**Putty removal machine for glazed window sashes**

**Who and why**
- Restoration workshops refurbish old timber sashes with the glass in. Chiselling out hard putty is slow and breaks panes.
- They need a stationary machine that mills the putty out of the rebate. One person feeds the sash by hand.

**Work it must take**
- Sashes up to 1.0 x 1.0 m and 40 kg, 35 to 60 mm thick, with rails 35 to 90 mm wide
- Rebates 7, 8.5, 10, 11.5 and 13 mm wide
- Corners turned without lifting the sash off
- Never touch the glass, and leave at most 1.5 mm of putty on it. Old panes lie unevenly.

**Loads and speed**
- Side load in the cut 100 N; operator's push 200 N; knocks beside the cutter 65 N
- Cutting height changed over its whole range within 30 s

**Connections**
- 230 V, 16 A socket; cutting motor 1,600 W
- Shop air at 6 bar
- Extraction hose, 60 mm bore; old putty dust may hold lead

**Safety**
- Anything that closes on the sash under power: at most 200 N
- An emergency stop frees a trapped hand. Nothing restarts by itself after a stop or power cut.

**Size and mass**
- Floor 2.1 x 1.4 m, height 2.0 m, mass 130 kg

**Volume, cost and maker**
- 20 machines a year
- Parts and labour at most €5,000 each
- The maker is a small steel fabricator. Its panel router takes boards up to 1,250 mm, and its deburring drum takes pieces up to 300 mm.

## Design

## What the sash asks for

The cutter works above the pane. Whatever steers the sash must bear on the inside of its opening, below the pane. The glass therefore separates cutter and guide, and one of them has to hang from an arm.

The table must keep the largest sash balanced. While a 1.0 m square sash with 45 mm rails turns a corner on a 40 mm guide, its outer corner lies 92 mm behind the spindle. Its centre of mass is then 707 - 92 = 615 mm in front. The table reaches 713 mm forward and 610 mm to each side.

## Where the arm stands

| Layout | Result at the brief's limits |
|---|---|
| Portal, posts left and right | A 1.0 m sash sweeps 2.0 m end to end; the floor is 1.4 m wide |
| Fixed sash, cutter on two driven axes | Two more guided drives of 1 m travel; too dear |
| Cutter below, guide on the arm | Still needs the arm, and hides the cut |
| **Cutter on a rear arm, guide in the table** | Open on three sides; chosen |

The column's face is 875 mm behind the spindle, clear of the roller's cylinder, whose tail reaches 559 mm back.

Stiffness sizes the arm. A side load of 100 N twists the column by 100 x 915 N mm. In 80 x 80 x 4 tube that moves the cutter about 0.2 mm, and bending and twist of the beam add about 0.15 mm. This movement lies along the feed, so the rebate's width doesn't suffer. Tube of 60 x 60 x 3 would yield about three times as much.

The stand needs only 2 mm walls. If one side rail took all 400 N at mid-span, its stress would be 400 x 1,460 / 4 / 6,440 = 23 MPa, and about 26 MPa at the nearest screwdriver hole. Doubling the walls would add about 35 kg and break the mass limit.

## Steering the rebate

The cutter is 60 mm across and stands in line with the guide, so it reaches (60 - d)/2 past a guide of diameter d. Slip-on cups of 46, 43, 40, 37 and 34 mm give the five rebates.

The cutter is hollow, 48 mm across and 29 mm deep. At the bottom of the lift it stands 12 mm over the table. The guide, set fully up at 38 mm, then has 3 mm free above it and at least 1 mm all round.

A polyurethane roller presses the rail against the guide. Its 125 mm stroke moves its face from 173 to 48 mm behind the spindle. The hardest corner, a 90 mm rail on the 46 mm cup, needs (23 + 90) x 1.41 = 160 mm.

Roller and operator load the guide with 148 + 200 = 348 N, acting 45 mm above the stem's holder. At the stem's flatted section that gives about 185 MPa. Mild steel would have little left, so the stem is 42CrMo4.

## Staying off the glass

A preset depth stop fails on uneven panes. A sprung feeler therefore rests on the glass beside the cutter, and its potentiometer tells the lift when to creep, stop or draw back. The aim is a gap of 0.6 to 1 mm.

An air-driven lift would be springy and could drop. A Tr16 x 4 screw at about 33% efficiency locks itself and needs no holding brake.

| Axis | Needed | Available |
|---|---|---|
| Lift | About 12 kg of head, 120 N; 0.23 N m at the screw | 360 N rated, limited to 480 N; gearbox 2.1 N m |
| Lift guides | About 310 N on the worst carriage from the side load | 4.6 kN each |
| Spindle | Light milling | 0.4 N m at top speed, or 13 N at the rim |
| Roller | Firm contact, under 200 N | 148 N at 4.7 bar from a 20 mm bore |

The motor's 3,000 rpm through 30:1 gives 100 rpm, or 6.7 mm/s, of which I count on 6.5. The gearmotor stands in line on the screw, because the height limit allows it. At 25,000 rpm the cutter's rim runs at 78.5 m/s, against a rating of 80.

## Twenty a year, without tooling

| Pieces | Material | Process and what it asks |
|---|---|---|
| Stand, arm | S235 tube | Sawn and welded; plain mitres |
| Head plate, bracket, gusset | S235 plate | Laser; long edges ground, the 300 mm gusset drum-deburred |
| Slide body | 6063 channel | Sawn; floor and rail ribs milled in one set-up |
| Carriage, blocks, housing | 6061 | Milled |
| Hood | 5052 plate, 6063 profiles and tube | Laser, saw, weld |
| Clamp ring | S235 | Turned and slit before welding |
| Stem; guide cups | 42CrMo4; stainless 303 | Turned; one flat milled on the stem |
| Feeler foot | Acetal | Turned, one flat milled |
| Table | Plywood | Routed as 1,240 + 260 mm, for the router's bed |

Welding distorts the head plate. Four peel shims behind the slide take that up and square the spindle to the table, so no large weldment is machined.

Router motor, gearmotor, screw, ball guides, cylinder, valves, switchgear, cutter and brushes are bought. The cost aim rules out a servo lift and a separate spindle with inverter. A relay-switched gearmotor and a stock router motor do the work.

## Dust, leads and air

A brush hood surrounds the cutter and carries a 60 mm spigot. Steel aprons let only the last 70 mm of the side bristles fold inward, which is about their distance from the cutter. The rear bristles are just 60 mm long and can't reach it. A tray catches what falls through the table.

Mains and 24 V leads run in spiral wrap along the boom to the control box. Air tubes run inside the boom. The emergency stop drops the router's contactor, cuts the lift's supply, and vents the cylinder through a solenoid valve. The air relay, the contactor and the lift's relay hold themselves in, so none returns after a power cut. The lift's relay picks up only when the lift is jogged; without it the screw would draw the cutter up by itself if the gap were under 0.6 mm when power returns. The contactor is fed through this relay too, so the router can't be started while the lift is dead and unable to draw the cutter back from a rising pane.

## Building and servicing it

1. Weld and coat stand and arm.
2. Fit the roller's slide and cylinder, the guide's holder and stem, and the tray; then the table, and on top the roller and the guide's cup.
3. Build the slide on the bench, shim it and bolt it on.
4. Add bracket, router, hood, cutter, rear brush, feeler and front brush.
5. Fit and wire the control box, connect the hose, then test earth, stops and limits.

The tray unhooks without a tool. The router lifts out of its clamp ring. The hood drops by up to 15 mm as its bristles wear, and spare cups sit on the lower tie bar.

## Check against the brief

| Target | Verdict |
|---|---|
| Sash size, 40 kg | Met: centre of mass at most 707 - 74 = 633 of 713 mm forward, with 35 mm rails on the 34 mm cup; about 26 of 235 MPa in a side rail |
| Thickness 35 to 60 mm | Met: guide top sets from 15 to 38 mm; cutter from 16 mm over the table, where the lower limit sensor stops it |
| Rails 35 to 90 mm, corners | Met: 31 mm least grip; 160 of 173 mm at the corner |
| Five rebates | Met by five cups |
| Off the glass, 1.5 mm left | Missed on panes that tilt by 0.5 degrees, with 0.6 - 0.6 = 0 mm or 1 + 0.6 = 1.6 mm left at the far rim; else to be tested along the rails; missed in the corners, where the round cutter leaves putty for up to 30 x 0.41 = 12 mm, to be cleared by hand |
| 100 N, 200 N | Met in strength: about 3 MPa in the arm, and 185 MPa in the stem, which must be bought quenched and tempered, to yield at 650 MPa or more; total yield of the machine to be tested |
| 65 N knock | Met: about 50 of 240 MPa in the feeler's aluminium bar, at its screw holes |
| 30 s | Met by calculation: 158 mm in 24 s, plus up to 5 s of creep near the glass, makes 29 s. Both speeds are to be timed; if they fall short, the creep must start nearer the glass than 3 mm |
| Supply, motor, air, hose | Met: the 1,600 W router draws 7 of 16 A; air set to 4.7 of 6 bar; 60 mm spigot |
| Dust capture | To be tested, with the air at the operator sampled for lead. The router's cooling air blows into the hood, so the extractor's flow has to be worked out to exceed it |
| 200 N closing force | Roller: met by the 20 mm bore, with 148 N at the 4.7 bar setting and 0.6 x 314 = 188 N at 6 bar, where a 25 mm bore would press with 295 N; the shop line's peaks are to be measured, since 6.4 bar would give 201 N if the regulator were opened fully; such peaks would call for a relief valve behind it. Lift: missed, since it can press down with 480 N plus the head's 120 N. Its nut must only carry the head, so that just the 120 N bear down, with a switch to stop the screw when they part |
| Stop and restart | Router and roller: provided by the circuit, to be tested. Lift: no restart by itself, provided by its self-holding relay, to be tested; its stop is missed, since its self-locking screw doesn't free a hand under the head. The stop must first raise the head off the hand, with a guard over the gap that this closes above the carriage |
| Floor, height | Met: about 1.83 x 1.23 m with hose and feet, of 2.1 x 1.4 m; 1.66 of 2.0 m high |
| 130 kg | Estimated at 113 kg without the leads; to be weighed |
| €5,000 | Not costed; parts and labour have to be added up before release. Tube, laser-cut plate and the stock router motor serve it |

These weak spots remain:
- The feeler stands 68 mm from the cutter's far rim. A pane that tilts by 0.5 degrees is already 0.6 mm out there.
- Nothing backs up the feeler while the head descends onto a pane. A second one, farther out on the glass, must be able to stop the descent alone and give a small controller the pane's tilt; to be tested on uneven panes.
- The spindle has no brake and runs down freely. It needs one that acts at every stop and doesn't loosen the collet nut.
- The lift screw has no bellows. The carriage runs right up to both end blocks, so room for them to fold has to be worked out.

To the buyer: the model below doesn't have the lift's nut that only carries the head, with its switch, the head's rise at a stop, with its guard, the second feeler with its controller, or the spindle's brake. The machine can't be released until all of them are built and tested, since each guards a hand or a pane. Can you accept corners that are cleared by hand?

design.py (build123d, millimetres) builds the pieces and their assembly, and ends with product, the parts list, where each made piece names the folder of its shop programs. Its other words: bodies: what moves as one, the first standing still; joins: how the copies of a body hold; joints: a tree, each at 0 in the pose drawn; holds_by: the pair that keeps a setting, or hand, or load; stops: copies that meet at the end of a range; couples: gears, screws, belts and cables; followers: pushed along until they touch; cables: drawn only; order: each copy with the way it comes from, and how far; show: about six seconds of the product at work; comes_out: pulls right out; slack: loose by nature, but captive; slings: cloth or cord fast to two bodies; bends: pressed aside as the other moves; carries: the load of its use; yearly: how many are made in a year; spec: the ratings, loads, sizes and flows of such a product; drives: what moves each axis; tools: tool points with their payload; unit: two parts of one bought reducer or screw. Part 1 of 5:

FILE: design.py
"""Overarm putty milling machine for glazed window sashes. The spindle stands on x = y = 0; x runs from the column to the operator."""

import math
from collections import namedtuple
from functools import cache

from build123d import *


X, Y, Z = Vector(1, 0, 0), Vector(0, 1, 0), Vector(0, 0, 1)
SIDES, EDGE = (-1, 1), 0.5  # a turned edge is broken by so much
PLATE_EDGE, THIN_EDGE = 0.4, 0.3  # and so are the cut edges of plates, sheets and profiles that are too long for the tumbler
UP, DOWN = (Align.CENTER, Align.CENTER, Align.MIN), (Align.CENTER, Align.CENTER, Align.MAX)

# ---- Metric screws ----
PITCH = {3: 0.5, 4: 0.7, 5: 0.8, 6: 1, 8: 1.25, 10: 1.5, 12: 1.75}
CLEARANCE = {3: 3.4, 4: 4.5, 5: 5.5, 6: 6.6, 8: 9}
COUNTERBORE = {3: 6.5, 4: 8, 5: 10, 8: 14.5}
CAP_HEAD = {3: 5.5, 4: 7, 5: 8.5, 6: 10, 8: 13}  # ISO 4762
KEY = {3: 2.5, 4: 3, 5: 4, 6: 5, 8: 6}
SMALL_KEY = {3: 2, 4: 2.5, 5: 3, 6: 4, 8: 5}
SUNK_HEAD = 2.24  # ISO 10642, times the thread
NUT = {4: (7, 3.2), 5: (8, 4.7), 8: (13, 6.8)}  # ISO 4032: across flats, height
NYLON_RING = {5: 1.5, 8: 2.4}  # what ISO 7040 adds to that height
THIN_NUT = {8: (13, 4), 12: (18, 6), 22: (27, 8)}
WASHER = (8.4, 16, 1.6)  # ISO 7089, M8
THICK_WASHER = {6: (6.4, 17, 3), 8: (8.4, 23, 4)}  # DIN 6340
LARGE_WASHER, TOOTHED_WASHER = (4.3, 12, 1), (4.3, 8, 0.5)
RIVET_NUT_D, RIVET_NUT_L, RIVET_NUT_THREAD, RIVET_NUT_HEAD = 6, 10, 4.5, 1  # M4, flat head
DOWEL_GRIP = 0.02  # a dowel pin's hole is reamed so much under its size
BEARING = {608: (8, 22, 7, 12.5), 6000: (10, 26, 8, 15.1), 6004: (20, 42, 12, 27)}  # bore, outside, width, inner ring
SEAT_608, SEAT_6004 = (BEARING[size][1] - 0.01 for size in (608, 6004))  # M7

Bore = namedtuple("Bore", "at along d depth pitch blind sink counter", defaults=(0, False, 0, (0, 0)))


def plain(at, along, d, depth, blind=False):
    return Bore(Vector(at), along, d, depth, blind=blind)


def clear(at, along, m, depth, sunk=False, counter=0):
    """A clearance hole for a screw, with a countersink or a counterbore of that depth."""
    return Bore(Vector(at), along, CLEARANCE[m], depth, sink=SUNK_HEAD * m * sunk, counter=(COUNTERBORE[m], counter) if counter else (0, 0))


def tapped(at, along, m, depth, blind=False, pitch=0):
    return Bore(Vector(at), along, m, depth, pitch or PITCH[m], blind)


def core_depth(hole):
    """How deep the drill's full diameter goes: two pitches past a blind thread."""
    return hole.depth + 2 * hole.pitch * hole.blind


def grid(xs, ys):
    return [(x, y) for x in xs for y in ys]


def both(v, about=0):
    return (about - v, about + v)


def spaced(pitch, count, about=0):
    return [about + (k - (count - 1) / 2) * pitch for k in range(count)]


def polar(r, degrees):
    return (r * math.cos(math.radians(degrees)), r * math.sin(math.radians(degrees)))


# ---- Table ----
TABLE_TOP, TABLE_T, TABLE_W = 870, 12, 1220
TABLE_BACK, TABLE_L = -787, 1500
TABLE_MID = TABLE_BACK + TABLE_L / 2
OPENING_X, OPENING_R, ROUTED_R = -12, 133, 6
NOTCH_X, NOTCH_R = -5, 22  # lets the largest of the guide's cups sink into the table
SLOT_W, SLOT_FROM, SLOT_TO = 34, -246, -58  # centres of the round ends
TOP_L = 1240  # the router takes no longer board, so a leaf makes up the operator's end
LEAF_L = TABLE_L - TOP_L
TOP_X, LEAF_X = TABLE_BACK + TOP_L / 2, TABLE_BACK + TOP_L + LEAF_L / 2
TOP_SCREW_X, LEAF_SCREW_X, TABLE_SCREW = spaced(350, 4), both(65), (3.5, 9.5)  # from below, through the side rails

# ---- Stand ----
RAIL_W, RAIL_H, POST, STAND_WALL = 40, 60, 40, 2
FRAME_TOP = TABLE_TOP - TABLE_T
FRAME_BOTTOM = FRAME_TOP - RAIL_H
SIDE_Y = (TABLE_W - RAIL_W) / 2
CROSS_L = TABLE_W - 2 * RAIL_W
END_X = both((TABLE_L - RAIL_W) / 2, TABLE_MID)
STRINGER_Y, STRINGER_L = 200, (TABLE_L - 3 * RAIL_W) / 2
FOOT_H, FOOT_PLATE_T = 28, 12
FOOT_PLATE_Z = FOOT_H + THIN_NUT[12][1]
LEG_L = FRAME_BOTTOM - FOOT_PLATE_Z - FOOT_PLATE_T
STRETCHER_Z, TIE_BAR_L = 220, TABLE_L - 2 * POST
TRAY_L, TRAY_H, TRAY_LIP, TRAY_T, TRAY_BEND = 440, 166, 25, 1, 1.5  # its low rear wall passes under the lower arm
TRAY_X, TRAY_W, TRAY_TOP = -65, 2 * STRINGER_Y - POST - 10, FRAME_TOP - 8
PEG_D, PEG_L, PEG_OUT, PEG_X, PEG_Z = 6, 20, 14, both(85, TABLE_MID), FRAME_TOP - POST / 2
TRAY_SLOT, TRAY_LIFT, TRAY_SHIFT = PEG_D + 1, 6, 14  # lifted and drawn forward by so much, the tray comes off its four pegs
TRAY_NOTCH, TRAY_NOTCH_H = (TABLE_MID - RAIL_W / 2 - TRAY_SHIFT - 2, TABLE_MID + RAIL_W / 2 + 2), RAIL_H
JUNCTION_Y, JUNCTION, JUNCTION_H, JUNCTION_LUGS = 115, 70, 38, 88
REGULATOR_Y, REGULATOR_LUGS, REGULATOR_Z = 400, 46, FRAME_BOTTOM + 25
DUMP_Y, DUMP_Z, DUMP_BODY, DUMP_SCREWS, DUMP_PORT = 290, FRAME_BOTTOM + 22, (54.5, 35, 22), (45.5, 13), 9.75  # 3/2 valve G1/4
VENT, DRIVER_HOLE, DRIVER_HOLE_EDGE = 4, 12, 0.4  # the driver reaches the table's screws through the side rails' undersides, where fingers meet the holes' edges

# ---- Arm ----
ARM, ARM_WALL, CORNER_MITRE, KNEE_MITRE = 80, 4, 45, 22.5
COLUMN_X, BEAM_Z, KNEE = -915, 1172, 102
LOWER_Z, LOWER_END, ARM_CAP_T = FRAME_BOTTOM - ARM / 2, 55, 5
TAPPING_BAR, PLUG_WELD_X = (475, 60, 8), -345  # inside the lower arm
COLUMN_L, KNEE_L, LOWER_L = BEAM_Z - KNEE - LOWER_Z, KNEE * math.sqrt(2), LOWER_END - COLUMN_X
SLIDE_BACK, SLIDE_BOTTOM, SLIDE_L = -139, 1094, 380
HEAD_PLATE_T, HEAD_PLATE_W = 6, 86
SHIM = (8.4, 22, 2)  # the slide stands on four, which are peeled until it lies unstrained and the spindle is square to the table
BEAM_END = SLIDE_BACK - SHIM[2] - HEAD_PLATE_T
BEAM_L = BEAM_END - COLUMN_X - KNEE
BRACE, BRACE_WALL, BRACE_RUN = 50, 3, 168
BRACE_L = BRACE_RUN * math.sqrt(2)
GUSSET_T, GUSSET_Z, GUSSET_HALF, GUSSET_EARTH, FRAME_EARTH = 6, 847, 150, (-862, -62), (-815, 66)
BOOM, BOOM_WALL, BOOM_L, BOOM_ANGLE, BOOM_Y = 25, 2, 910, 22, 150
STUB_L, STUB_GAP = BOOM_Y - (BOOM + ARM) / 2, 80
NAME_PLATE, NAME_PLATE_X = (432, 64, 1), -395

# ---- Slide ----
SLIDE_W, SLIDE_D, SLIDE_STOCK, SLIDE_FLOOR, SLIDE_FLANGE = 100, 32, 8, 6, 7  # the stock channel's wall, and what milling leaves of floor and flanges
SLIDE_CHAMFER, SLIDE_GROOVE, SLIDE_RIB = 2.5, (4, 3, 0.6), 4  # groove: from the edge, wide, deep
SLIDE_TOP, SLIDE_FRONT, FLOOR_X = SLIDE_BOTTOM + SLIDE_L, SLIDE_BACK + SLIDE_D, SLIDE_BACK + SLIDE_FLOOR
SCREW_X, SCREW_D, LEAD = -118, 16, 4  # Tr16 x 4
BLOCK_T, BLOCK_PLAY, BLOCK_CORNER, BLOCK_CHAMFER = 24, 0.2, 3.5, 5
TOP_BLOCK_Z, BOTTOM_BLOCK_Z = SLIDE_TOP - BLOCK_T, SLIDE_BOTTOM + 4
TOP_FRONT, BOTTOM_FRONT = 31, 25  # from the screw
BOLT_Y, BOLT_SINK, BOLT_Z = 27, 13, (BOTTOM_BLOCK_Z + BLOCK_T / 2, TOP_BLOCK_Z + BLOCK_T / 2)
SIDE_SCREW_X, SPARE_HOLE_Z = -124, (1171, 1340)
THRUST_SEAT, THRUST_PROUD = 14, 2  # two 6000 bearings, which also centre the coupling housing
Rail = namedtuple("Rail", "w h waist pitch hole head sink top gap block_w block_l body_l bolts_l bolts_w thread deep")
LIFT_RAIL = Rail(15, 10, 12.6, 40, 3.5, 6, 4.5, 16, 4, 32, 42.1, 26.7, 20, 25, 3, 4)  # miniature size 15
LIFT_RAIL_L, LIFT_RAIL_HOLES, LIFT_RAIL_Y = 320, 8, 25.5
LIFT_RAIL_Z = (TOP_BLOCK_Z + BOTTOM_BLOCK_Z + BLOCK_T) / 2
RIB_Y = LIFT_RAIL_Y - LIFT_RAIL.w / 2  # the reference face that each rail is pushed against
CARRIAGE_L, CARRIAGE_W, CARRIAGE_Z, CARRIAGE_FRONT, CARRIAGE_WING = 170, 96, 1307, -90, 16
CARRIAGE_T = CARRIAGE_FRONT - FLOOR_X - LIFT_RAIL.top
CARRIAGE_BACK_W, SCREW_GROOVE, RUNNER_GAP = 84, (18, 9), 100
LIFT_RANGE = [BOTTOM_BLOCK_Z + BLOCK_T - CARRIAGE_Z + CARRIAGE_L / 2, TOP_BLOCK_Z - CARRIAGE_Z - CARRIAGE_L / 2]
LEAD_NUT, LEAD_NUT_WALL, LEAD_NUT_SCREWS = (32, 24, 33), 8, 18
NUT_POCKET = (LEAD_NUT[0] + 0.2, LEAD_NUT[1] + 0.4, 3.5)
RUNNER_SINK, BRACKET_BOLTS = 14.5, (144, 72)
GEAR, GEAR_R, GEAR_BOLTS, GEAR_H, GEAR_PILOT, GEAR_RATIO = 66, 4, 54, 44, 30, 30
MOTOR_D, MOTOR_FLANGE, MOTOR_CAN, MOTOR_CAP, SHAFT_D, SHAFT_L = 65, 6, 76, 13, 8, 18
HOUSING_H, HOUSING_LIP, HOUSING_LIP_D, HOUSING_SINK, HOUSING_SCREWS = 42, 8, 22.5, 5, (20, 37)
# The underside stands clear of top block and slide, so that the screws clamp the bearings' outer rings; the ledge behind sets the slide's height on the head plate
HOUSING_GAP, HOUSING_LEDGE_X = 0.5, SLIDE_BACK - SHIM[2] / 2 - SCREW_X
HOUSING_GROOVE = (23, 36, 9.6)  # from, to, deep; its floor keeps the gearmotor's nuts from turning
HOUSING_SLOTS, HOUSING_SLOT = (-3, 24), (11, 3, 2, 6)  # where; long, wide, deep, height
HOUSING_FIELD = (4, 14, 0.8)  # from, to, deep
GEAR_Z = SLIDE_TOP + HOUSING_H
COUPLING_D, COUPLING_L, COUPLING_Z, LOCK_NUT_H = 25, 28, SLIDE_TOP + 11, 8
COUPLING_SCREWS, COUPLING_SCREW_Y, KEY_HOLE = (5, 23), 8, 6  # the clamp screws lie across the hubs' slits, off the axis
SENSOR_PLATE, SENSOR_PLATE_X, SENSOR_PLATE_Z, SENSOR_PLATE_CORNERS = (42, 54, 12), -130, (1214, 1371), (5, 3)
SENSOR_D, SENSOR_L, SENSOR_OFF, SENSOR_H, SENSOR_SCREWS = 6.5, 45, 19, 5, 20
BUFFER_D, BUFFER_H, BUFFER_WEB = 22, 8, 3
STRIKER, STRIKER_FLAG, STRIKER_BASE, STRIKER_SCREWS = (62, 12, 14), 44, 3.5, 52  # the flag trips each sensor 3 or more before the carriage meets its end block
FLAG_T, STRIKER_PIN, STRIKER_PIN_AT = 6, (8, 14), (-7, 8)
STRIKER_X, STRIKER_Z = -99, 1313

# ---- Router bracket ----
BRACKET_Z, BRACKET_H, BACK_T, CHEEK_T, CHEEK_FRONT = 1085, 307, 6, 5, 8
BARREL_D, RING_D, RING_BORE, RING_H, RING_SLIT, RING_EDGE = 88.9, 108, 89.1, 58, 4, 1
CHEEK_Y = RING_D / 2
BACK_SLOT, HEAD_EARTH = (22, 8, 245), (14, 292)
CLAMP_AT, CLAMP_THREAD = (49, -11, 47), 23  # where the clamp screw's head bears
BAND_W, BAND_T, BAND_R, BAND_FROM, BAND_TO, BAND_JOG, BAND_OFFSET = 40, 5, 6, -47, 116, (16, 68), 14
BAND_SCREWS, BAND_Z = (-36, -4), BRACKET_Z + 20
LEVER_X, LEVER_Z, LEVER_L, LEVER_STUD, SPACER_D, SPACER_L = -72, 1114, 68, 45, 15, 25
# The cutter reaches 7 to 13 past the guide into the rebate. It is a cup: at the end of the lift it stands 12 over the table,
# and the guide, set right up, is inside it with 3 free above and, with its largest cup, 1 all round
CUTTER_D, CUTTER_H, CUTTER_Z, SHANK_D = 60, 14, 982, 12
CUTTER_BODY, CUTTER_RECESS, CUTTER_SLOTS = (54, 33), (48, 29), (6, 5, 10)  # across and high; slots: how many, wide, high
ROUTER_COLLAR, ROUTER_CAP_Z, ROUTER_H, ROUTER_CAP_D = 97, 111, 205, 102
ROUTER_NOSE = 22  # the barrel reaches so far below the ring
SEAT_PIN, SEAT_PIN_ANGLE, SEAT_PIN_H, SEAT_PIN_R = (5, 12), 45, 30, 42.5  # in front of the far cheek; the router rests on it by the end of a keyway, so that it can't go lower
LOCK_LEVER_ANGLE, LOCK_LEVER_W, LOCK_LEVER_R, LOCK_LEVER_Z = 13, 12, (55, 61), (22, 63, 88)
CORD_ANGLE, CORD_H = -63, 139

# ---- Glass feeler ----
UPRIGHT_X, UPRIGHT_Z, UPRIGHT_L = 93, 1082, 245
UPRIGHT_Y = -CHEEK_Y - CHEEK_T + BAND_OFFSET
UPRIGHT_W, UPRIGHT_D, UPRIGHT_WALL, UPRIGHT_LIP, UPRIGHT_MOUTH = 42, 12, 3, 2.5, 28
UPRIGHT_SCREW_Z, BASE_SCREW_Z, SPARE_RAIL_Z = both(10, BAND_Z), 1318, (1158, 1224, 1290)
FEELER_BASE = (35, 6, UPRIGHT_Z + UPRIGHT_L - BRACKET_Z)
FEELER_BASE_Y = UPRIGHT_Y + UPRIGHT_WALL + FEELER_BASE[1]  # its front
FEELER_RAIL = Rail(12, 8, 10, 25, 3.5, 6, 4.5, 13, 3, 27, 45.4, 32.4, 20, 20, 3, 3.5)  # miniature size 12, long carriage
FEELER_RAIL_L, FEELER_RAIL_HOLES, FEELER_RUNNER_Z = 100, 4, 1143
FEELER_Z, FEELER_STROKE = CUTTER_Z - 15, 50
FEELER_RAIL_Z = FEELER_RUNNER_Z + FEELER_STROKE / 2
FEELER_STOP, FEELER_STOP_OFF = (4, 16), 9.5  # a pin beside each end of the rail
# The foot stands on the glass right in front of the cutter, in line with the guide, so that it stays clear of the sash's corners. It is half a cone of 45 degrees:
# a rail that is turned into it, up to 22 high over the glass, lifts the feeler with a side force of about 10 N
FOOT_SOLE_D, FOOT_CONE, FOOT_RIM, FOOT_BACK, FOOT_GAP = 8, 22, 2, 5, 3
FEELER_FOOT_D, FEELER_FOOT_H, FEELER_X = FOOT_SOLE_D + 2 * FOOT_CONE, FOOT_CONE + FOOT_RIM, CUTTER_D / 2 + FOOT_GAP + FOOT_BACK
FEELER_ARM_T, FEELER_ARM_HALF, FEELER_ARM_PAD, FOOT_SCREWS = 6, (13, 8), 16, grid([4], both(6))  # half its width at the foot and at the rod
ROD_W, ROD_T, ROD_SCREWS, ROD_SINK, ROD_PLAY = 30, 8, 16, 3, 2.5  # a flat bar, and its play in the hood's slot
ROD_Y, ROD_Z = FEELER_BASE_Y + FEELER_RAIL.top + ROD_T / 2, FEELER_Z + FEELER_FOOT_H + FEELER_ARM_T
ROD_L = FEELER_RUNNER_Z + 22 - ROD_Z
POT, POT_FOOT, POT_FEET, POT_SCREWS = 14, (27, 10, 3), (16, 84), 21  # a foot's width, length and thickness; how high they stand on the sensor
# The sensor's own spring holds its plunger's rounded tip on the rod's end, so that the ball guide alone leads the rod
PLUNGER_D, PLUNGER_OUT, PLUNGER_IN, PLUNGER_SPARE = 4, FEELER_STROKE + 3, 14, 2  # spare travel at each end
POT_Z = ROD_Z + ROD_L + PLUNGER_OUT

# ---- Hood ----
HOOD_TOP, HOOD_BACK, HOOD_L, HOOD_HALF, HOOD_T, HOOD_DROP = 1081, -90, 220, 103, 6, 15
HOOD_FRONT = HOOD_BACK + HOOD_L
HOLDER_W, HOLDER_H, HOLDER_LEG, HOLDER_BODY, HOLDER_SCREW = 23, 18, 3, 12, 18
REAR_HOLDER_L = 2 * (HOOD_HALF - HOLDER_W) - 0.4
HOOD_PLATE_Z = HOOD_TOP - HOLDER_LEG - HOOD_T
BACKING_W, BACKING_H, BACKING_TOP, BRUSH_MOUTH, BRUSH_R, BRISTLE_L = 6, 9, 7, 4, 20, 122
BRUSH_Y, BRUSH_FLARE = HOOD_HALF - HOLDER_BODY / 2, 7
REAR_BRUSH_L, REAR_BRISTLE_L, REAR_FLARE = 176, 60, 15  # short, so that neither sash nor roller can sweep it into the cutter
# An apron behind each side of the brush lets only the bristles' last 70 fold, and they are 70 from the cutter
APRON_L, APRON_H, APRON_T, APRON_FOOT, APRON_FLARE, APRON_X, APRON_Y = 200, 60, 1.5, 14, 10, 25, 89
APRON_SCREW_X, APRON_SCREW_IN = spaced(75, 3), 9
HOOD_HOLE, SPIGOT_AT, SPIGOT_D, SPIGOT_WALL, SPIGOT_L = 93, (76, 49), 60, 2, 96  # the hole passes the router's barrel
# The hood hangs by two ears between the cheeks: the lever clamps the near one, and two pins in the far cheek keep it square
HANGER_T, HANGER_H, HANGER_BACK, HANGER_FOOT, HANGER_TAB, HANGER_SLOT, HANGER_PLAY = 6, 79, CARRIAGE_FRONT + BACK_T + 1, (-66, -30), 20, 8.4, 0.4
HANGER_Z, HANGER_Y = HOOD_PLATE_Z + HOOD_T, (HANGER_T / 2 - CHEEK_Y, CHEEK_Y - HANGER_PLAY - HANGER_T / 2)
HOOD_PIN, HOOD_PIN_X, HOOD_PIN_Z, LASER_PLAY = (6, 12), sum(HANGER_FOOT) / 2, (1095, 1135), 0.2
CLAMP_PLATE, CLAMP_PLATE_T, BRUSH_SCREW_Y, REAR_SCREW_Y = 23.4, 10, 70, both(28)
HOOD_SCREWS = [*grid(both(HOOD_L / 2 - HOLDER_SCREW, HOOD_BACK + HOOD_L / 2), both(HOOD_HALF - HOLDER_SCREW)), *grid([HOOD_BACK + HOLDER_SCREW], REAR_SCREW_Y)]

# ---- Pressure roller ----
ROLLER_X, ROLLER_Z, ROLLER_D, ROLLER_H, ROLLER_STROKE = -238, TABLE_TOP + 2, 130, 60, 125
HUB_D, HUB_DISH, HUB_DISH_D, HUB_LIP_D = 90, 22, (86, 74), 36
HUB_FLOOR = ROLLER_H - HUB_DISH
HUB_SEAT = HUB_FLOOR - 2 * BEARING[6004][2]
HUB_CAP_D, HUB_CAP_T, HUB_CAP_PCD = 70, 3, 58
ROLLER_RAIL = Rail(20, 17.5, 14.6, 60, 6, 9.5, 8.5, 30, 4.6, 44, 77.5, 50.5, 36, 32, 5, 6)  # size 20
ROLLER_RAIL_L, ROLLER_RAIL_HOLES, ROLLER_RAIL_X, RAIL_CAP_H = 220, 4, -172, 3
SLIDER_BACK, SLIDER_FRONT, SLIDER_W, SLIDER_T, SLIDER_SINK = -45, 28, 48, 20, 5.5
SLIDER_Z = FRAME_BOTTOM + ROLLER_RAIL.top
AXLE_D, AXLE_STUD, AXLE_Z = 25, 17, SLIDER_Z + SLIDER_T
AXLE_SHOULDER = ROLLER_Z + HUB_SEAT - AXLE_Z
AXLE_L = ROLLER_Z + HUB_FLOOR - AXLE_Z - 0.5
CYLINDER_Z, CYLINDER_BORE, CYLINDER_CAP, CYLINDER_NOSE, PISTON_ROD, ROD_IN = SLIDER_Z + SLIDER_T / 2, 20, (30, 17), 22, 8, 15  # ISO 6432; a bore of 25 would press with 295 N at 6 bar
CYLINDER_L, ROD_OUT, ROD_THREAD = 64 + ROLLER_STROKE, 24, 20
# The nose is set to the slider's height in its slot at half stroke. A foot that is bent a degree off then leaves the rod 1.1 out at each end, which the coupler's float takes
CYLINDER_SLOT, COUPLER_D, COUPLER_L, COUPLER_FLOAT = (CYLINDER_NOSE + 5, CYLINDER_NOSE + 1), 30, 73, 1.5
COUPLER_X = ROLLER_X + SLIDER_BACK + ROD_IN - COUPLER_L
CYLINDER_X = COUPLER_X + ROD_IN - ROD_THREAD - ROD_OUT
CYLINDER_FOOT, CYLINDER_FOOT_T, CYLINDER_FOOT_R, CYLINDER_FOOT_SCREWS = (48, 64, 58), 5, 6, (-28, 48)

# ---- Guide ----
GUIDE_D, GUIDE_H, GUIDE_Z, GUIDE_SEAT, GUIDE_POCKET = 40, 18, 890, 12, (18, 16)
CUP_SEAT = BEARING[608][1] + 0.04  # a cup slips over the bearing, and lifts off by hand
SPARE_CUPS = (34, 37, 43, 46)  # with the fitted one they suit rebates 13, 11.5, 10, 8.5 and 7 wide
CUP_PEG_X, CUP_PEG_Z = spaced(60, len(SPARE_CUPS), 520), STRETCHER_Z + POST / 2  # they are kept on the tie bar
STEM_D, GUIDE_DROP = 10, 23  # its top is 15 to 38 over the table: under the glass of sashes from 30 thick
STEM_FLAT, THUMB_D = 1, 4  # the thumb screw bears on a flat, whose lower end keeps the guide under the cutter; backed off by two turns, it lets the stem lift out
STEM_Z = FRAME_BOTTOM + GUIDE_DROP
STEM_L = GUIDE_Z + GUIDE_SEAT - BEARING[608][2] - STEM_Z
POST_D, POST_Z, POST_TOP, THUMB_Z, THUMB_L = 18, FRAME_BOTTOM + 1, 854, 847, 10
GUIDE_PLATE, GUIDE_PLATE_SCREWS, CENTRING_HOLE = (-15, 49, 60, 10), (34, 36), 10  # back, front, wide, thick
POST_L, GUIDE_PLATE_TOP = POST_TOP - POST_Z, FRAME_BOTTOM + GUIDE_PLATE[3]

# ---- Control box: u runs across its face, v up it, w out of it ----
BOX_AT, BOX_TILT, BOX_W, BOX_L, BOX_BASE, BOX_D, BOX_WALL = (192, BOOM_Y, 1338), 24, 170, 260, 51, 82, 3
BOX_PLATE_T, BOOM_V, BOOM_HOLE, BOX_SCREWS = 5, 66, 20, grid(both(60), both(118))
TUBE_D, TUBE_LANES = 6, [polar(5, 225 - 90 * k) for k in range(4)]  # where the four air tubes lie in the boom
LID_SCREWS, FACE, FACE_T = grid(both(77), both(122)), (164, 228), 1
PANEL_HOLE, STOP_AT, JOG_AT, VALVE_AT, START_AT = 22.3, (-45, 94), (40, 62), (-45, -73), (40, -73)
GLAND_W, MAINS_GLAND_U, CONTROL_GLAND_U, FEELER_PLUG_U = 30, 24, 58, -50
ENTRIES = ((MAINS_GLAND_U, 25, 32), (CONTROL_GLAND_U, 20, 26), (FEELER_PLUG_U, 16, 22))  # where, thread, lock nut across flats
GLAND_NUT_H = 5
DISPLAY, DISPLAY_V, DISPLAY_FRONT = 48, 200, 83
DISPLAY_BRACKET, DISPLAY_BRACKET_T, DISPLAY_BRACKET_W, DISPLAY_BRACKET_SCREWS = (30, 58), 2, 66, (20, 14)
CHASSIS, CHASSIS_T, CHASSIS_W, CHASSIS_SCREWS = (158, 212), 3, 8, grid(both(72), both(98))
DECK = CHASSIS_W + CHASSIS_T
SUPPLY, SUPPLY_AT, SUPPLY_SCREWS = (82, 99, 30), (-33, -4), (62, 74)
CONTACTOR, CONTACTOR_AT, CONTACTOR_LUGS = (45, 58, 57), (44, -6), (35, 66)
TERMINAL, TERMINAL_AT, TERMINAL_LUGS, BOX_EARTH = (36, 22, 22), (36, 88), 46, (-22, 92)
BOARD, BOARD_AT, BOARD_HOLES, BOARD_SPACER = (124, 46, 1.6), (0, -81), grid(spaced(58, 3), both(19)), 5
SOCKETS = {"supply": (-49.5, -18), "feeler": (-39.5, -18), "stop": (-27, -18), "jog": (-13, -18), "display": (17.5, -18), "lower limit": (37, -18), "upper limit": (48.5, -18),
           "start": (-13.5, 18), "contactor": (11, 18), "motor": (57.5, -5), "dump valve": (57.5, 5)}  # keyed, round the board's edge; no two with unlike pins take the same plug

# ---- Hose: its centre line, from the spigot to the loose end ----
HOSE_BORE, HOSE_D, HOSE_WALL, HOSE_PITCH, HOSE_Z, HOSE_CUFF, HOSE_CLIP_Z = SPIGOT_D, 66, 1, 16, 1130, 40, 1150
HOSE_RUN = [(57, 66, 1215), (-4, 101, 1242), (-79, 104, 1269), (-220, 101, 1278), (-354, 82, 1271), (-468, 15, 1264), (-653, 0, 1251), (-807, 0, 1250),
            (-936, 0, 1206), (-1021, 0, 1118), (-1069, 7, 1017), (-1073, 25, 914), (-1049, 72, 826), (-988, 124, 794), (-898, 190, 839), (-769, 237, 921),
            (-601, 224, 1048), (-463, 203, 1181), (-318, 166, 1289), (-188, 134, 1344), (-68, 97, 1338), (22, 108, 1306), (114, 151, 1226), (208, 180, 1127),
            (288, 194, 1020), (319, 176, 948), (304, 108, 921), (258, 56, 966), (206, -11, 1092), (139, 16, 1189), (90, 36, 1280), (61, 63, 1342)]
TIE_X, TIE_HOSE_Z, TIE_W, TIE_T, COLUMN_TIE_Z = -653, 1251, 4.8, 1.3, 858
PLUG_AT, PLUG_TILT = (-411, 62, 919), 20

# ---- Holes, in each piece's own coordinates ----
TABLE_SCREW_X = [*(TOP_X + x for x in TOP_SCREW_X), *(LEAF_X + x for x in LEAF_SCREW_X)]
TOP_HOLES, LEAF_HOLES = ([plain((x, y, 0), Z, 2.4, 8.2, True) for x, y in grid(xs, both(SIDE_Y))] for xs in (TOP_SCREW_X, LEAF_SCREW_X))
SIDE_RAIL_HOLES = [*(plain((0, RAIL_H / 2, x - TABLE_BACK), -Y, 4, STAND_WALL) for x in TABLE_SCREW_X),
                   *(Bore(Vector(0, -RAIL_H / 2, x - TABLE_BACK), Y, DRIVER_HOLE, STAND_WALL, sink=DRIVER_HOLE + 2 * DRIVER_HOLE_EDGE) for x in TABLE_SCREW_X)]
CROSS_RAIL_HOLES = [plain((0, -RAIL_H / 2, CROSS_L / 4), Y, VENT, STAND_WALL)]
REAR_RAIL_HOLES = [*(plain((0, -RAIL_H / 2, CROSS_L / 2 + y), Y, RIVET_NUT_D, STAND_WALL) for y in both(JUNCTION_LUGS / 2, JUNCTION_Y)),
                   *(plain((RAIL_W / 2, REGULATOR_Z - FRAME_BOTTOM - RAIL_H / 2, CROSS_L / 2 + y), -X, RIVET_NUT_D, STAND_WALL) for y in both(REGULATOR_LUGS / 2, REGULATOR_Y)),
                   *(plain((RAIL_W / 2, DUMP_Z + DUMP_SCREWS[1] - FRAME_BOTTOM - RAIL_H / 2, CROSS_L / 2 + y), -X, RIVET_NUT_D, STAND_WALL) for y in both(DUMP_SCREWS[0] / 2, DUMP_Y))]
STRINGER_HOLES = [plain((POST / 2, 0, PEG_X[1] - TABLE_MID - RAIL_W / 2), -X, PEG_D + 0.1, STAND_WALL), plain((POST / 2, 0, STRINGER_L / 2), -X, VENT, STAND_WALL)]
STRETCHER_HOLES = [plain((0, -POST / 2, CROSS_L / 4), Y, VENT, STAND_WALL)]
TIE_BAR_HOLES = [*(plain((0, POST / 2, x - TABLE_BACK - POST), -Y, PEG_D + 0.1, STAND_WALL) for x in CUP_PEG_X), *STRETCHER_HOLES]
FOOT_PLATE_HOLES = [tapped((0, 0, FOOT_PLATE_T), -Z, 12, FOOT_PLATE_T)]
ROLLER_RAIL_SCREW_X = spaced(ROLLER_RAIL.pitch, ROLLER_RAIL_HOLES, ROLLER_RAIL_X)
CYLINDER_FOOT_BOLTS = grid([CYLINDER_X + CYLINDER_FOOT_SCREWS[0]], both(CYLINDER_FOOT_SCREWS[1] / 2))
GUIDE_PLATE_BOLTS = grid([GUIDE_PLATE_SCREWS[0]], both(GUIDE_PLATE_SCREWS[1] / 2))
ARM_SCREWS = [*((x, 0, 5) for x in ROLLER_RAIL_SCREW_X), *((x, y, 6) for x, y in CYLINDER_FOOT_BOLTS + GUIDE_PLATE_BOLTS)]  # x, y, thread
LOWER_ARM_HOLES = [*(clear((ARM / 2, y, x - COLUMN_X), -X, m, ARM_WALL) for x, y, m in ARM_SCREWS), plain((ARM / 2, 0, PLUG_WELD_X - COLUMN_X), -X, 10, ARM_WALL)]
TAPPING_BAR_HOLES = [tapped((x - LOWER_END, y, TAPPING_BAR[2]), -Z, m, TAPPING_BAR[2]) for x, y, m in ARM_SCREWS]
GUSSET_HOLES = [tapped((*at, GUSSET_T), -Z, 4, GUSSET_T) for at in (GUSSET_EARTH, FRAME_EARTH)]
LIFT_RAIL_SCREWS = grid(both(LIFT_RAIL_Y), spaced(LIFT_RAIL.pitch, LIFT_RAIL_HOLES, LIFT_RAIL_Z))
SENSOR_SCREW_Z = [z for middle in SENSOR_PLATE_Z for z in both(SENSOR_SCREWS / 2, middle)]
SLIDE_HOLES = [*(tapped((0, y, z - SLIDE_BOTTOM), X, 3, SLIDE_FLOOR) for y, z in LIFT_RAIL_SCREWS),
               *(clear((0, y, z - SLIDE_BOTTOM), X, 8, SLIDE_FLOOR) for y, z in grid(both(BOLT_Y), BOLT_Z)),
               *(clear((SIDE_SCREW_X - SLIDE_BACK, s * SLIDE_W / 2, z - SLIDE_BOTTOM), Y * -s, 4, SLIDE_FLANGE, sunk=True) for s, z in grid(SIDES, BOLT_Z)),
               *(tapped((SIDE_SCREW_X - SLIDE_BACK, -SLIDE_W / 2, z - SLIDE_BOTTOM), Y, 4, SLIDE_FLANGE) for z in (*SENSOR_SCREW_Z, *SPARE_HOLE_Z))]
BLOCK_HALF = SLIDE_W / 2 - SLIDE_FLANGE - BLOCK_PLAY
HOUSING_BOLTS = grid(both(HOUSING_SCREWS[0] / 2), both(HOUSING_SCREWS[1] / 2))
GEAR_BOLT_AT = grid(both(GEAR_BOLTS / 2), both(GEAR_BOLTS / 2))


def end_block_holes(front):
    return [*(clear((front, y, BLOCK_T / 2), -X, 8, front + SCREW_X - FLOOR_X, counter=BOLT_SINK) for y in both(BOLT_Y)),
            *(tapped((SIDE_SCREW_X - SCREW_X, s * BLOCK_HALF, BLOCK_T / 2), Y * -s, 4, 6.5, True) for s in SIDES)]


TOP_BLOCK_HOLES = [*end_block_holes(TOP_FRONT), *(tapped((x, y, BLOCK_T), -Z, 4, 10, True) for x, y in HOUSING_BOLTS)]
BOTTOM_BLOCK_HOLES = end_block_holes(BOTTOM_FRONT)
HOUSING_HOLES = [*(clear((x, y, HOUSING_H), -Z, 4, HOUSING_H, counter=HOUSING_SINK) for x, y in HOUSING_BOLTS),
                 *(clear((x, y, HOUSING_H), -Z, 4, HOUSING_H - HOUSING_GROOVE[1]) for x, y in GEAR_BOLT_AT),
                 *(plain((-GEAR / 2, COUPLING_SCREW_Y, COUPLING_Z - SLIDE_TOP + z), X, KEY_HOLE, GEAR / 2 - 9) for z in COUPLING_SCREWS)]  # the key reaches the coupling's two screws here
RUNNER_AT = grid(both(RUNNER_GAP / 2), both(LIFT_RAIL_Y))
RUNNER_SCREWS = [(x + a, y + b) for x, y in RUNNER_AT for a, b in grid(both(LIFT_RAIL.bolts_l / 2), both(LIFT_RAIL.bolts_w / 2))]
BRACKET_BOLT_AT = grid(both(BRACKET_BOLTS[0] / 2), both(BRACKET_BOLTS[1] / 2))
NUT_SINK = 4.5
CARRIAGE_HOLES = [*(clear((x, y, 0), -Z, 3, CARRIAGE_T, counter=RUNNER_SINK) for x, y in RUNNER_SCREWS),
                  *(clear((x, 0, 0), -Z, 4, LEAD_NUT_WALL, counter=NUT_SINK) for x in both(LEAD_NUT_SCREWS / 2)),
                  *(tapped((x, y, 0), -Z, 8, 15, True) for x, y in BRACKET_BOLT_AT),
                  *(tapped((x, CARRIAGE_W / 2, STRIKER_X - CARRIAGE_FRONT), -Y, 4, 8, True) for x in both(STRIKER_SCREWS / 2, STRIKER_Z - CARRIAGE_Z))]
SENSOR_SINK = 5
SENSOR_PLATE_HOLES = [*(clear((SIDE_SCREW_X - SENSOR_PLATE_X, y, SENSOR_PLATE[2]), -Z, 4, SENSOR_PLATE[2], counter=SENSOR_SINK) for y in both(SENSOR_SCREWS / 2)),
                      *(plain((-SENSOR_PLATE[0] / 2, y, SENSOR_H), X, SENSOR_D + 0.1, SENSOR_PLATE[0]) for y in both(SENSOR_OFF)),
                      *(tapped((SIDE_SCREW_X - SENSOR_PLATE_X, y, SENSOR_PLATE[2]), -Z, 3, SENSOR_PLATE[2] - SENSOR_H, True) for y in both(SENSOR_OFF))]
STRIKER_HOLES = [*(clear((x, 0, STRIKER_BASE), -Z, 4, STRIKER_BASE) for x in both(STRIKER_SCREWS / 2)),
                 plain((STRIKER_PIN_AT[0], STRIKER[1] / 2, STRIKER_PIN_AT[1]), -Y, STRIKER_PIN[0] - DOWEL_GRIP, FLAG_T)]
BACK_PLATE_HOLES = [tapped((*HEAD_EARTH, BACK_T), -Z, 4, BACK_T)]
NEAR_CHEEK_HOLES = [tapped((x, BAND_Z - BRACKET_Z, CHEEK_T), -Z, 5, CHEEK_T) for x in BAND_SCREWS]
FAR_CHEEK_HOLES = [plain((HOOD_PIN_X, z - BRACKET_Z, CHEEK_T), -Z, HOOD_PIN[0] - DOWEL_GRIP, CHEEK_T) for z in HOOD_PIN_Z]
SEAT_PIN_WAY = Vector(*polar(1, SEAT_PIN_ANGLE))
SEAT_PIN_HOLE = plain(SEAT_PIN_WAY * RING_D / 2 + Z * SEAT_PIN_H, -SEAT_PIN_WAY, SEAT_PIN[0] - DOWEL_GRIP, (RING_D - RING_BORE) / 2 + 1)
RING_HOLES = [clear(CLAMP_AT, Y, 5, -CLAMP_AT[1]), tapped(CLAMP_AT, Y, 5, CLAMP_THREAD, True),
              plain((BAND_SCREWS[1], -RING_D / 2, BAND_Z - BRACKET_Z), Y, 6, (RING_D - RING_BORE) / 2 + 1)]  # room for the tip of the band's screw
BAND_HOLES = [*(clear((x, 0, BAND_T), -Z, 5, BAND_T, sunk=True) for x in BAND_SCREWS),
              *(clear((UPRIGHT_X, z - BAND_Z, BAND_T - BAND_OFFSET), -Z, 4, BAND_T, sunk=True) for z in UPRIGHT_SCREW_Z)]
UPRIGHT_HOLES = [*(clear((0, 0, z - UPRIGHT_Z), Y, 4, UPRIGHT_WALL) for z in (*UPRIGHT_SCREW_Z, *SPARE_RAIL_Z)),
                 clear((0, 0, BASE_SCREW_Z - UPRIGHT_Z), Y, 4, UPRIGHT_WALL, sunk=True)]
FEELER_RAIL_SCREW_Z = spaced(FEELER_RAIL.pitch, FEELER_RAIL_HOLES, FEELER_RAIL_Z)
FEELER_STOP_Z = both((FEELER_STROKE + FEELER_RAIL.block_l + FEELER_STOP[0]) / 2, FEELER_RAIL_Z)
POT_HOLES = [clear((x, FEELER_BASE_Y + POT_FOOT[2] - ROD_Y, z), -Y, 3, POT_FOOT[2]) for x, z in grid(both(POT_SCREWS / 2), POT_FEET)]
FEELER_BASE_HOLES = [*(plain((FEELER_STOP_OFF, 0, z - BRACKET_Z), -Y, FEELER_STOP[0] - DOWEL_GRIP, FEELER_BASE[1]) for z in FEELER_STOP_Z),
                     *(tapped((0, 0, z - BRACKET_Z), -Y, 4, FEELER_BASE[1]) for z in (*UPRIGHT_SCREW_Z, BASE_SCREW_Z)),
                     *(tapped((0, 0, z - BRACKET_Z), -Y, 3, FEELER_BASE[1]) for z in FEELER_RAIL_SCREW_Z),
                     *(tapped((hole.at.X, 0, POT_Z + hole.at.Z - BRACKET_Z), -Y, 3, FEELER_BASE[1]) for hole in POT_HOLES)]
ROD_HOLES = [*(clear((x, ROD_T / 2, z), -Y, 3, ROD_T, counter=ROD_SINK) for x, z in grid(both(FEELER_RAIL.bolts_w / 2), both(FEELER_RAIL.bolts_l / 2, FEELER_RUNNER_Z - ROD_Z))),
             *(tapped((x, 0, 0), Z, 4, 12, True) for x in both(ROD_SCREWS / 2))]
FEELER_ARM_HOLES = [*(clear((x, y, FEELER_ARM_T), -Z, 4, FEELER_ARM_T) for x, y in FOOT_SCREWS),
                    *(clear((x, ROD_Y, 0), Z, 4, FEELER_ARM_T, sunk=True) for x in both(ROD_SCREWS / 2, UPRIGHT_X - FEELER_X))]
FEELER_FOOT_HOLES = [tapped((x, y, FEELER_FOOT_H), -Z, 4, 12, True) for x, y in FOOT_SCREWS]
SIDE_HOLDER_HOLES = [*(clear((-HOLDER_SCREW, 0, z), -Y, 4, HOLDER_LEG) for z in (HOLDER_SCREW, HOOD_L - HOLDER_SCREW)), tapped((-HOLDER_BODY / 2, 0, HOOD_L / 2), -Y, 4, BACKING_TOP)]
REAR_HOLDER_HOLES = [*(clear((-HOLDER_SCREW, 0, REAR_HOLDER_L / 2 + y), -Y, 4, HOLDER_LEG) for y in REAR_SCREW_Y),
                     tapped((-HOLDER_BODY / 2, 0, REAR_HOLDER_L / 2 + BRUSH_SCREW_Y), -Y, 4, BACKING_TOP)]
APRON_SCREWS = grid([APRON_X + x for x in APRON_SCREW_X], both(APRON_Y - APRON_SCREW_IN))
HOOD_PLATE_HOLES = [tapped((x, y, HOOD_T), -Z, 4, HOOD_T) for x, y in HOOD_SCREWS + APRON_SCREWS]
APRON_HOLES = [clear((APRON_SCREW_IN, y, APRON_T), -Z, 4, APRON_T) for y in APRON_SCREW_X]
CLAMP_PLATE_HOLES = [tapped((0, 0, CLAMP_PLATE_T), -Z, 8, CLAMP_PLATE_T)]
SLIDER_SCREWS = grid(both(ROLLER_RAIL.bolts_l / 2), both(ROLLER_RAIL.bolts_w / 2))
SLIDER_HOLES = [*(clear((x, y, SLIDER_T), -Z, 5, SLIDER_T, counter=SLIDER_SINK) for x, y in SLIDER_SCREWS), tapped((0, 0, SLIDER_T), -Z, 12, SLIDER_T),
                tapped((SLIDER_BACK, 0, SLIDER_T / 2), X, PISTON_ROD, ROD_IN + 3, True, 1.25)]
HUB_CAP_SCREWS = [polar(HUB_CAP_PCD / 2, a) for a in (15, 135, 255)]
HUB_HOLES = [tapped((x, y, HUB_FLOOR), -Z, 4, 11, True) for x, y in HUB_CAP_SCREWS]
AXLE_HOLES = [tapped((0, 0, AXLE_L), -Z, 8, 17, True)]
CYLINDER_FOOT_HOLES = [clear((x - CYLINDER_X, y, CYLINDER_FOOT_T), -Z, 6, CYLINDER_FOOT_T) for x, y in CYLINDER_FOOT_BOLTS]
GUIDE_PLATE_HOLES = [plain((x, y, GUIDE_PLATE[3]), -Z, CENTRING_HOLE, GUIDE_PLATE[3]) for x, y in GUIDE_PLATE_BOLTS]
POST_HOLES = [Bore(Vector(0, 0, POST_L), -Z, STEM_D, POST_L, sink=STEM_D + 1), tapped((POST_D / 2, 0, THUMB_Z - POST_Z), -X, THUMB_D, POST_D / 2 - 4)]
STEM_HOLES = [tapped((0, 0, STEM_L + BEARING[608][2] - 0.3), -Z, 4, 10, True)]
SUPPLY_BOLTS = grid(both(SUPPLY_SCREWS[0] / 2, SUPPLY_AT[0]), both(SUPPLY_SCREWS[1] / 2, SUPPLY_AT[1]))
CONTACTOR_BOLTS = [(CONTACTOR_AT[0] + s * CONTACTOR_LUGS[0] / 2, CONTACTOR_AT[1] + s * CONTACTOR_LUGS[1] / 2) for s in SIDES]
TERMINAL_BOLTS = grid(both(TERMINAL_LUGS / 2, TERMINAL_AT[0]), [TERMINAL_AT[1]])
BOARD_BOLTS = [(BOARD_AT[0] + u, BOARD_AT[1] + v) for u, v in BOARD_HOLES]
CHASSIS_HOLES = [tapped((u, v, CHASSIS_T), -Z, 3, CHASSIS_T) for u, v in CONTACTOR_BOLTS + TERMINAL_BOLTS + BOARD_BOLTS]
DISPLAY_SCREW_V = DISPLAY_BRACKET[1] - 6
DISPLAY_BRACKET_HOLES = [*(clear((x, 0, DISPLAY_BRACKET_T), -Z, 4, DISPLAY_BRACKET_T) for x in both(DISPLAY_BRACKET_SCREWS[0] / 2)),
                         *(clear((s * (DISPLAY / 2 + DISPLAY_BRACKET_T), y, DISPLAY_SCREW_V), X * -s, 3, DISPLAY_BRACKET_T) for s, y in grid(SIDES, both(DISPLAY_BRACKET_SCREWS[1] / 2)))]
# Tapped holes of bought units
BASE_THREADS = [*(tapped((u, v, BOX_BASE), -Z, 4, 14) for u, v in LID_SCREWS), *(tapped((u, v, CHASSIS_W), -Z, 4, 6) for u, v in CHASSIS_SCREWS)]
SUPPLY_THREADS = [tapped((u - SUPPLY_AT[0], v - SUPPLY_AT[1], 0), Z, 3, 4) for u, v in SUPPLY_BOLTS]
DISPLAY_THREADS = [tapped((s * DISPLAY / 2, BOX_L / 2 + DISPLAY_SCREW_V - DISPLAY_V, w - DISPLAY_FRONT), X * -s, 3, 8) for s, w in grid(SIDES, both(DISPLAY_BRACKET_SCREWS[1] / 2, DISPLAY_BRACKET_W))]
LEAD_NUT_FRONT = CARRIAGE_FRONT - LEAD_NUT_WALL - SCREW_X
LEAD_NUT_THREADS = [tapped((LEAD_NUT_FRONT, 0, z), -X, 4, 10) for z in both(LEAD_NUT_SCREWS / 2)]
COUPLER_THREADS = [tapped((0, 0, 0), Z, PISTON_ROD, 20, pitch=1.25)]
PORT_THREADS = [tapped((0, CYLINDER_CAP[0] / 2, z), -Y, 9.73, 6, pitch=0.907) for z in (-CYLINDER_CAP[1] / 2, CYLINDER_CAP[1] / 2 - CYLINDER_L)]  # G1/8


def runner_threads(rail):
    return [tapped((x, y, rail.top), -Z, rail.thread, rail.deep) for x, y in grid(both(rail.bolts_l / 2), both(rail.bolts_w / 2))]


# ---- Features that the pieces share; each works on the part that is being built ----
def block(xs, ys, zs, mode=Mode.ADD):
    with Locations((sum(xs) / 2, sum(ys) / 2, sum(zs) / 2)):
        Box(abs(xs[1] - xs[0]), abs(ys[1] - ys[0]), abs(zs[1] - zs[0]), mode=mode)


def boss(d, z0, z1, at=((0, 0),), mode=Mode.ADD):
    with Locations(*((x, y, z0) for x, y in at)):
        Cylinder(d / 2, z1 - z0, align=UP, mode=mode)


def bore(d, z0, z1, at=((0, 0),)):
    boss(d, z0, z1, at, Mode.SUBTRACT)


def pin(d, at, along, length, mode=Mode.ADD):
    with Locations(Plane(at, z_dir=along)):
        Cylinder(d / 2, length, align=UP, mode=mode)

def drill(holes):
    for hole in holes:
        with Locations(Plane(hole.at, z_dir=hole.along)):
            Cylinder(hole.d / 2, hole.depth, align=UP, mode=Mode.SUBTRACT)
            if hole.pitch and hole.blind:
                Cylinder((hole.d - hole.pitch) / 2, core_depth(hole), align=UP, mode=Mode.SUBTRACT)
            elif hole.blind:  # the drill's point
                with Locations((0, 0, hole.depth)):
                    Cone(hole.d / 2, 0, 0.3 * hole.d, align=UP, mode=Mode.SUBTRACT)
            if hole.counter[0]:
                Cylinder(hole.counter[0] / 2, hole.counter[1], align=UP, mode=Mode.SUBTRACT)
            if hole.sink:
                Cone(hole.sink / 2, hole.d / 2, (hole.sink - hole.d) / 2, align=UP, mode=Mode.SUBTRACT)


def outline(corners, plane=Plane.XY):
    """A sketch through corners (x, y), or (x, y, radius) where one is rounded."""
    with BuildSketch(plane) as sketch:
        with BuildLine():
            Polyline(*(c[:2] for c in corners), close=True)
        make_face()
        for x, y, radius in (c for c in corners if len(c) > 2 and c[2]):
            fillet(sketch.vertices().sort_by_distance((x, y, 0))[0], radius)
    return sketch.sketch


def rectangle(xs, ys, radius=0):
    return [(xs[0], ys[0], radius), (xs[1], ys[0], radius), (xs[1], ys[1], radius), (xs[0], ys[1], radius)]


def slab(corners, z0, z1, mode=Mode.ADD):
    extrude(outline(corners, Plane.XY.offset(z0)), z1 - z0, dir=Z, mode=mode)


def plate(corners, t):
    """A slab from z = 0, with the edges of both faces broken."""
    with BuildPart() as part:
        slab(corners, 0, t)
        chamfer(part.edges().filter_by(Plane.XY), PLATE_EDGE)
    add(part.part)


def hexagon(flats, z0, z1, mode=Mode.ADD):
    slab([polar(flats / math.sqrt(3), 60 * k) for k in range(6)], z0, z1, mode)


def turned(profile, mode=Mode.ADD):
    """Revolves a half section of (radius, z) corners about z."""
    revolve(outline(profile, Plane.XZ), Axis.Z, mode=mode)


def mirrored(half):
    """A closed outline from its half on the +x side."""
    return half + [(-c[0], *c[1:]) for c in reversed(half)]


def tube(w, h, wall, length, start=0, end=0):
    """Cold-formed hollow section from z = 0, mitred by start and end about y."""
    with BuildPart() as part:
        with BuildSketch(Plane.XY.offset(-w)):
            RectangleRounded(w, h, 2 * wall)
            RectangleRounded(w - 2 * wall, h - 2 * wall, wall, mode=Mode.SUBTRACT)
        extrude(amount=length + 2 * w)
        split(bisect_by=Plane((0, 0, 0), z_dir=Z.rotate(Axis.Y, -start)), keep=Keep.TOP)
        split(bisect_by=Plane((0, 0, length), z_dir=Z.rotate(Axis.Y, -end)), keep=Keep.BOTTOM)
    return part.part


# ---- Table and stand ----
@cache
def make_table_top():
    with BuildPart() as part:
        with BuildSketch():
            Rectangle(TOP_L, TABLE_W)
        extrude(amount=TABLE_T)
        with BuildSketch() as opening:
            with Locations((OPENING_X - TOP_X, 0)):
                Circle(OPENING_R)
                Rectangle(OPENING_R, 2 * OPENING_R, align=(Align.MAX, Align.CENTER), mode=Mode.SUBTRACT)
                fillet([opening.vertices().sort_by(Axis.Y)[k] for k in (0, -1)], ROUTED_R)
            with Locations((NOTCH_X - TOP_X, 0)):
                Circle(NOTCH_R)
            with Locations(((SLOT_FROM + SLOT_TO) / 2 - TOP_X, 0)):
                SlotCenterToCenter(SLOT_TO - SLOT_FROM, SLOT_W)
        extrude(amount=TABLE_T, mode=Mode.SUBTRACT)
        drill(TOP_HOLES)
    return part.part


def make_table_leaf():
    with BuildPart() as part:
        Box(LEAF_L, TABLE_W, TABLE_T, align=UP)
        drill(LEAF_HOLES)
    return part.part


@cache
def make_side_rail():
    with BuildPart() as part:
        add(tube(RAIL_W, RAIL_H, STAND_WALL, TABLE_L))
        drill(SIDE_RAIL_HOLES)
    return part.part


@cache
def make_cross_rail():
    with BuildPart() as part:
        add(tube(RAIL_W, RAIL_H, STAND_WALL, CROSS_L))
        drill(CROSS_RAIL_HOLES)
    return part.part


def make_rear_rail():
    with BuildPart() as part:
        add(tube(RAIL_W, RAIL_H, STAND_WALL, CROSS_L))
        drill(REAR_RAIL_HOLES)
    return part.part


@cache
def make_stringer():
    with BuildPart() as part:
        add(tube(POST, POST, STAND_WALL, STRINGER_L))
        drill(STRINGER_HOLES)
    return part.part


@cache
def make_leg():
    return tube(POST, POST, STAND_WALL, LEG_L)


@cache
def make_stretcher():
    with BuildPart() as part:
        add(tube(POST, POST, STAND_WALL, CROSS_L))
        drill(STRETCHER_HOLES)
    return part.part


def make_tie_bar():
    with BuildPart() as part:
        add(tube(POST, POST, STAND_WALL, TIE_BAR_L))
        drill(TIE_BAR_HOLES)
    return part.part


@cache
def make_foot_plate():
    with BuildPart() as part:
        slab(rectangle(both(POST / 2 + 5), both(POST / 2 + 5), 5), 0, FOOT_PLATE_T)
        drill(FOOT_PLATE_HOLES)
    return part.part


def channel(width, height, t, radius):
    """The section of a bent U, standing on z = 0."""
    return outline(mirrored([(width / 2, 0, radius + t), (width / 2, height), (width / 2 - t, height), (width / 2 - t, t, radius)]), Plane.XZ)


@cache
def make_tray_peg():
    with BuildPart() as part:
        boss(PEG_D, 0, PEG_L)
    return part.part


def tray_cuts():
    """What is cut from a side wall's rim: a hooked slot for each peg, and room for the cross rail. Its x runs along the tray, its y up from the rim."""
    r = TRAY_SLOT / 2
    rest, low = PEG_Z + PEG_D / 2 - r - TRAY_TOP, PEG_Z - TRAY_LIFT - TRAY_TOP
    with BuildSketch() as cuts:
        for x in (at - TRAY_X for at in PEG_X):
            for a, b in (((x, rest), (x, low)), ((x, low), (x - TRAY_SHIFT, low)), ((x - TRAY_SHIFT, low), (x - TRAY_SHIFT, 0))):
                SlotCenterPoint((Vector(a) + Vector(b)) / 2, b, TRAY_SLOT)
        with Locations((sum(TRAY_NOTCH) / 2 - TRAY_X, 0)):
            RectangleRounded(TRAY_NOTCH[1] - TRAY_NOTCH[0], 2 * TRAY_NOTCH_H, 3)
    return cuts.sketch


TRAY_CORNER = TRAY_T + TRAY_BEND


def make_chip_tray():
    """A pan under the opening and the roller's slot; its y runs along the machine."""
    end, t = TRAY_L / 2, TRAY_T
    ends = [(end, 0, TRAY_CORNER), (end, TRAY_H), (end - t, TRAY_H), (end - t, t, TRAY_BEND), (t - end, t, TRAY_BEND), (t - end, TRAY_LIP), (-end, TRAY_LIP), (-end, 0, TRAY_CORNER)]
    with BuildPart() as part:
        extrude(channel(TRAY_W, TRAY_H, t, TRAY_BEND), end - TRAY_CORNER, both=True)
        extrude(Plane.YZ * Pos(0, TRAY_H) * tray_cuts(), TRAY_W, both=True, mode=Mode.SUBTRACT)
        extrude(outline(ends, Plane.YZ), TRAY_W / 2 - TRAY_CORNER, both=True)
        rims = [edge for edge in part.edges().filter_by(Plane.XY) if round(edge.center().Z) in (TRAY_LIP, TRAY_H) and edge.length > 2 * t]
        chamfer(rims, THIN_EDGE)
        for x, y in grid(SIDES, SIDES):  # one stroke across each open corner breaks the edges of both walls
            split(bisect_by=Plane((x * TRAY_W / 2, y * (end - TRAY_CORNER - THIN_EDGE), 0), z_dir=(x, y, 0)), keep=Keep.BOTTOM)
    return part.part


# ---- Arm ----
def make_lower_arm():
    with BuildPart() as part:
        add(tube(ARM, ARM, ARM_WALL, LOWER_L, CORNER_MITRE))
        drill(LOWER_ARM_HOLES)
    return part.part


def make_tapping_bar():
    """Gives the screws on the lower arm their threads; it is welded at the arm's open end and through one hole."""
    with BuildPart() as part:
        block((-TAPPING_BAR[0], 0), both(TAPPING_BAR[1] / 2), (0, TAPPING_BAR[2]))
        drill(TAPPING_BAR_HOLES)
    return part.part


def make_column():
    return tube(ARM, ARM, ARM_WALL, COLUMN_L, CORNER_MITRE, -KNEE_MITRE)


def make_knee():
    return tube(ARM, ARM, ARM_WALL, KNEE_L, KNEE_MITRE, -KNEE_MITRE)


def make_beam():
    return tube(ARM, ARM, ARM_WALL, BEAM_L, KNEE_MITRE)


def make_brace():
    return tube(BRACE, BRACE, BRACE_WALL, BRACE_L, CORNER_MITRE, -CORNER_MITRE)


def make_boom():
    """Also the duct for the four air tubes."""
    return tube(BOOM, BOOM, BOOM_WALL, BOOM_L, 0, BOX_TILT - BOOM_ANGLE)


@cache
def make_boom_stub():
    return tube(BOOM, BOOM, BOOM_WALL, STUB_L)


def make_arm_cap():
    with BuildPart() as part:
        slab(rectangle(both(ARM / 2 - 2), both(ARM / 2 - 2), 6), 0, ARM_CAP_T)
    return part.part


HEAD_PLATE_OUTLINE = rectangle(both(HEAD_PLATE_W / 2), (0, SLIDE_L), 3)


def make_head_plate():
    with BuildPart() as part:
        plate(HEAD_PLATE_OUTLINE, HEAD_PLATE_T)
        bore(CLEARANCE[8], 0, HEAD_PLATE_T, [(y, z - SLIDE_BOTTOM) for y, z in grid(both(BOLT_Y), BOLT_Z)])
    return part.part


def make_gusset():
    """Lies flat round the column's foot and spreads its load along the rear rail."""
    notch, face = ARM / 2 + 0.2, COLUMN_X + ARM / 2
    half = [(face, notch), (COLUMN_X, notch), (COLUMN_X, notch + 8), (TABLE_BACK - 15, GUSSET_HALF), (TABLE_BACK, GUSSET_HALF)]
    with BuildPart() as part:
        slab(half + [(x, -y) for x, y in reversed(half)], 0, GUSSET_T)
        drill(GUSSET_HOLES)
    return part.part


def make_box_plate():
    with BuildPart() as part:
        slab(rectangle(both(BOX_W / 2 - 1), both(BOX_L / 2 - 1), 4), 0, BOX_PLATE_T)
        bore(CLEARANCE[5], 0, BOX_PLATE_T, BOX_SCREWS)
        bore(BOOM_HOLE, 0, BOX_PLATE_T, [(0, BOOM_V)])
    return part.part


NAME_PLATE_OUTLINE = rectangle(both(NAME_PLATE[0] / 2), both(NAME_PLATE[1] / 2), 1)
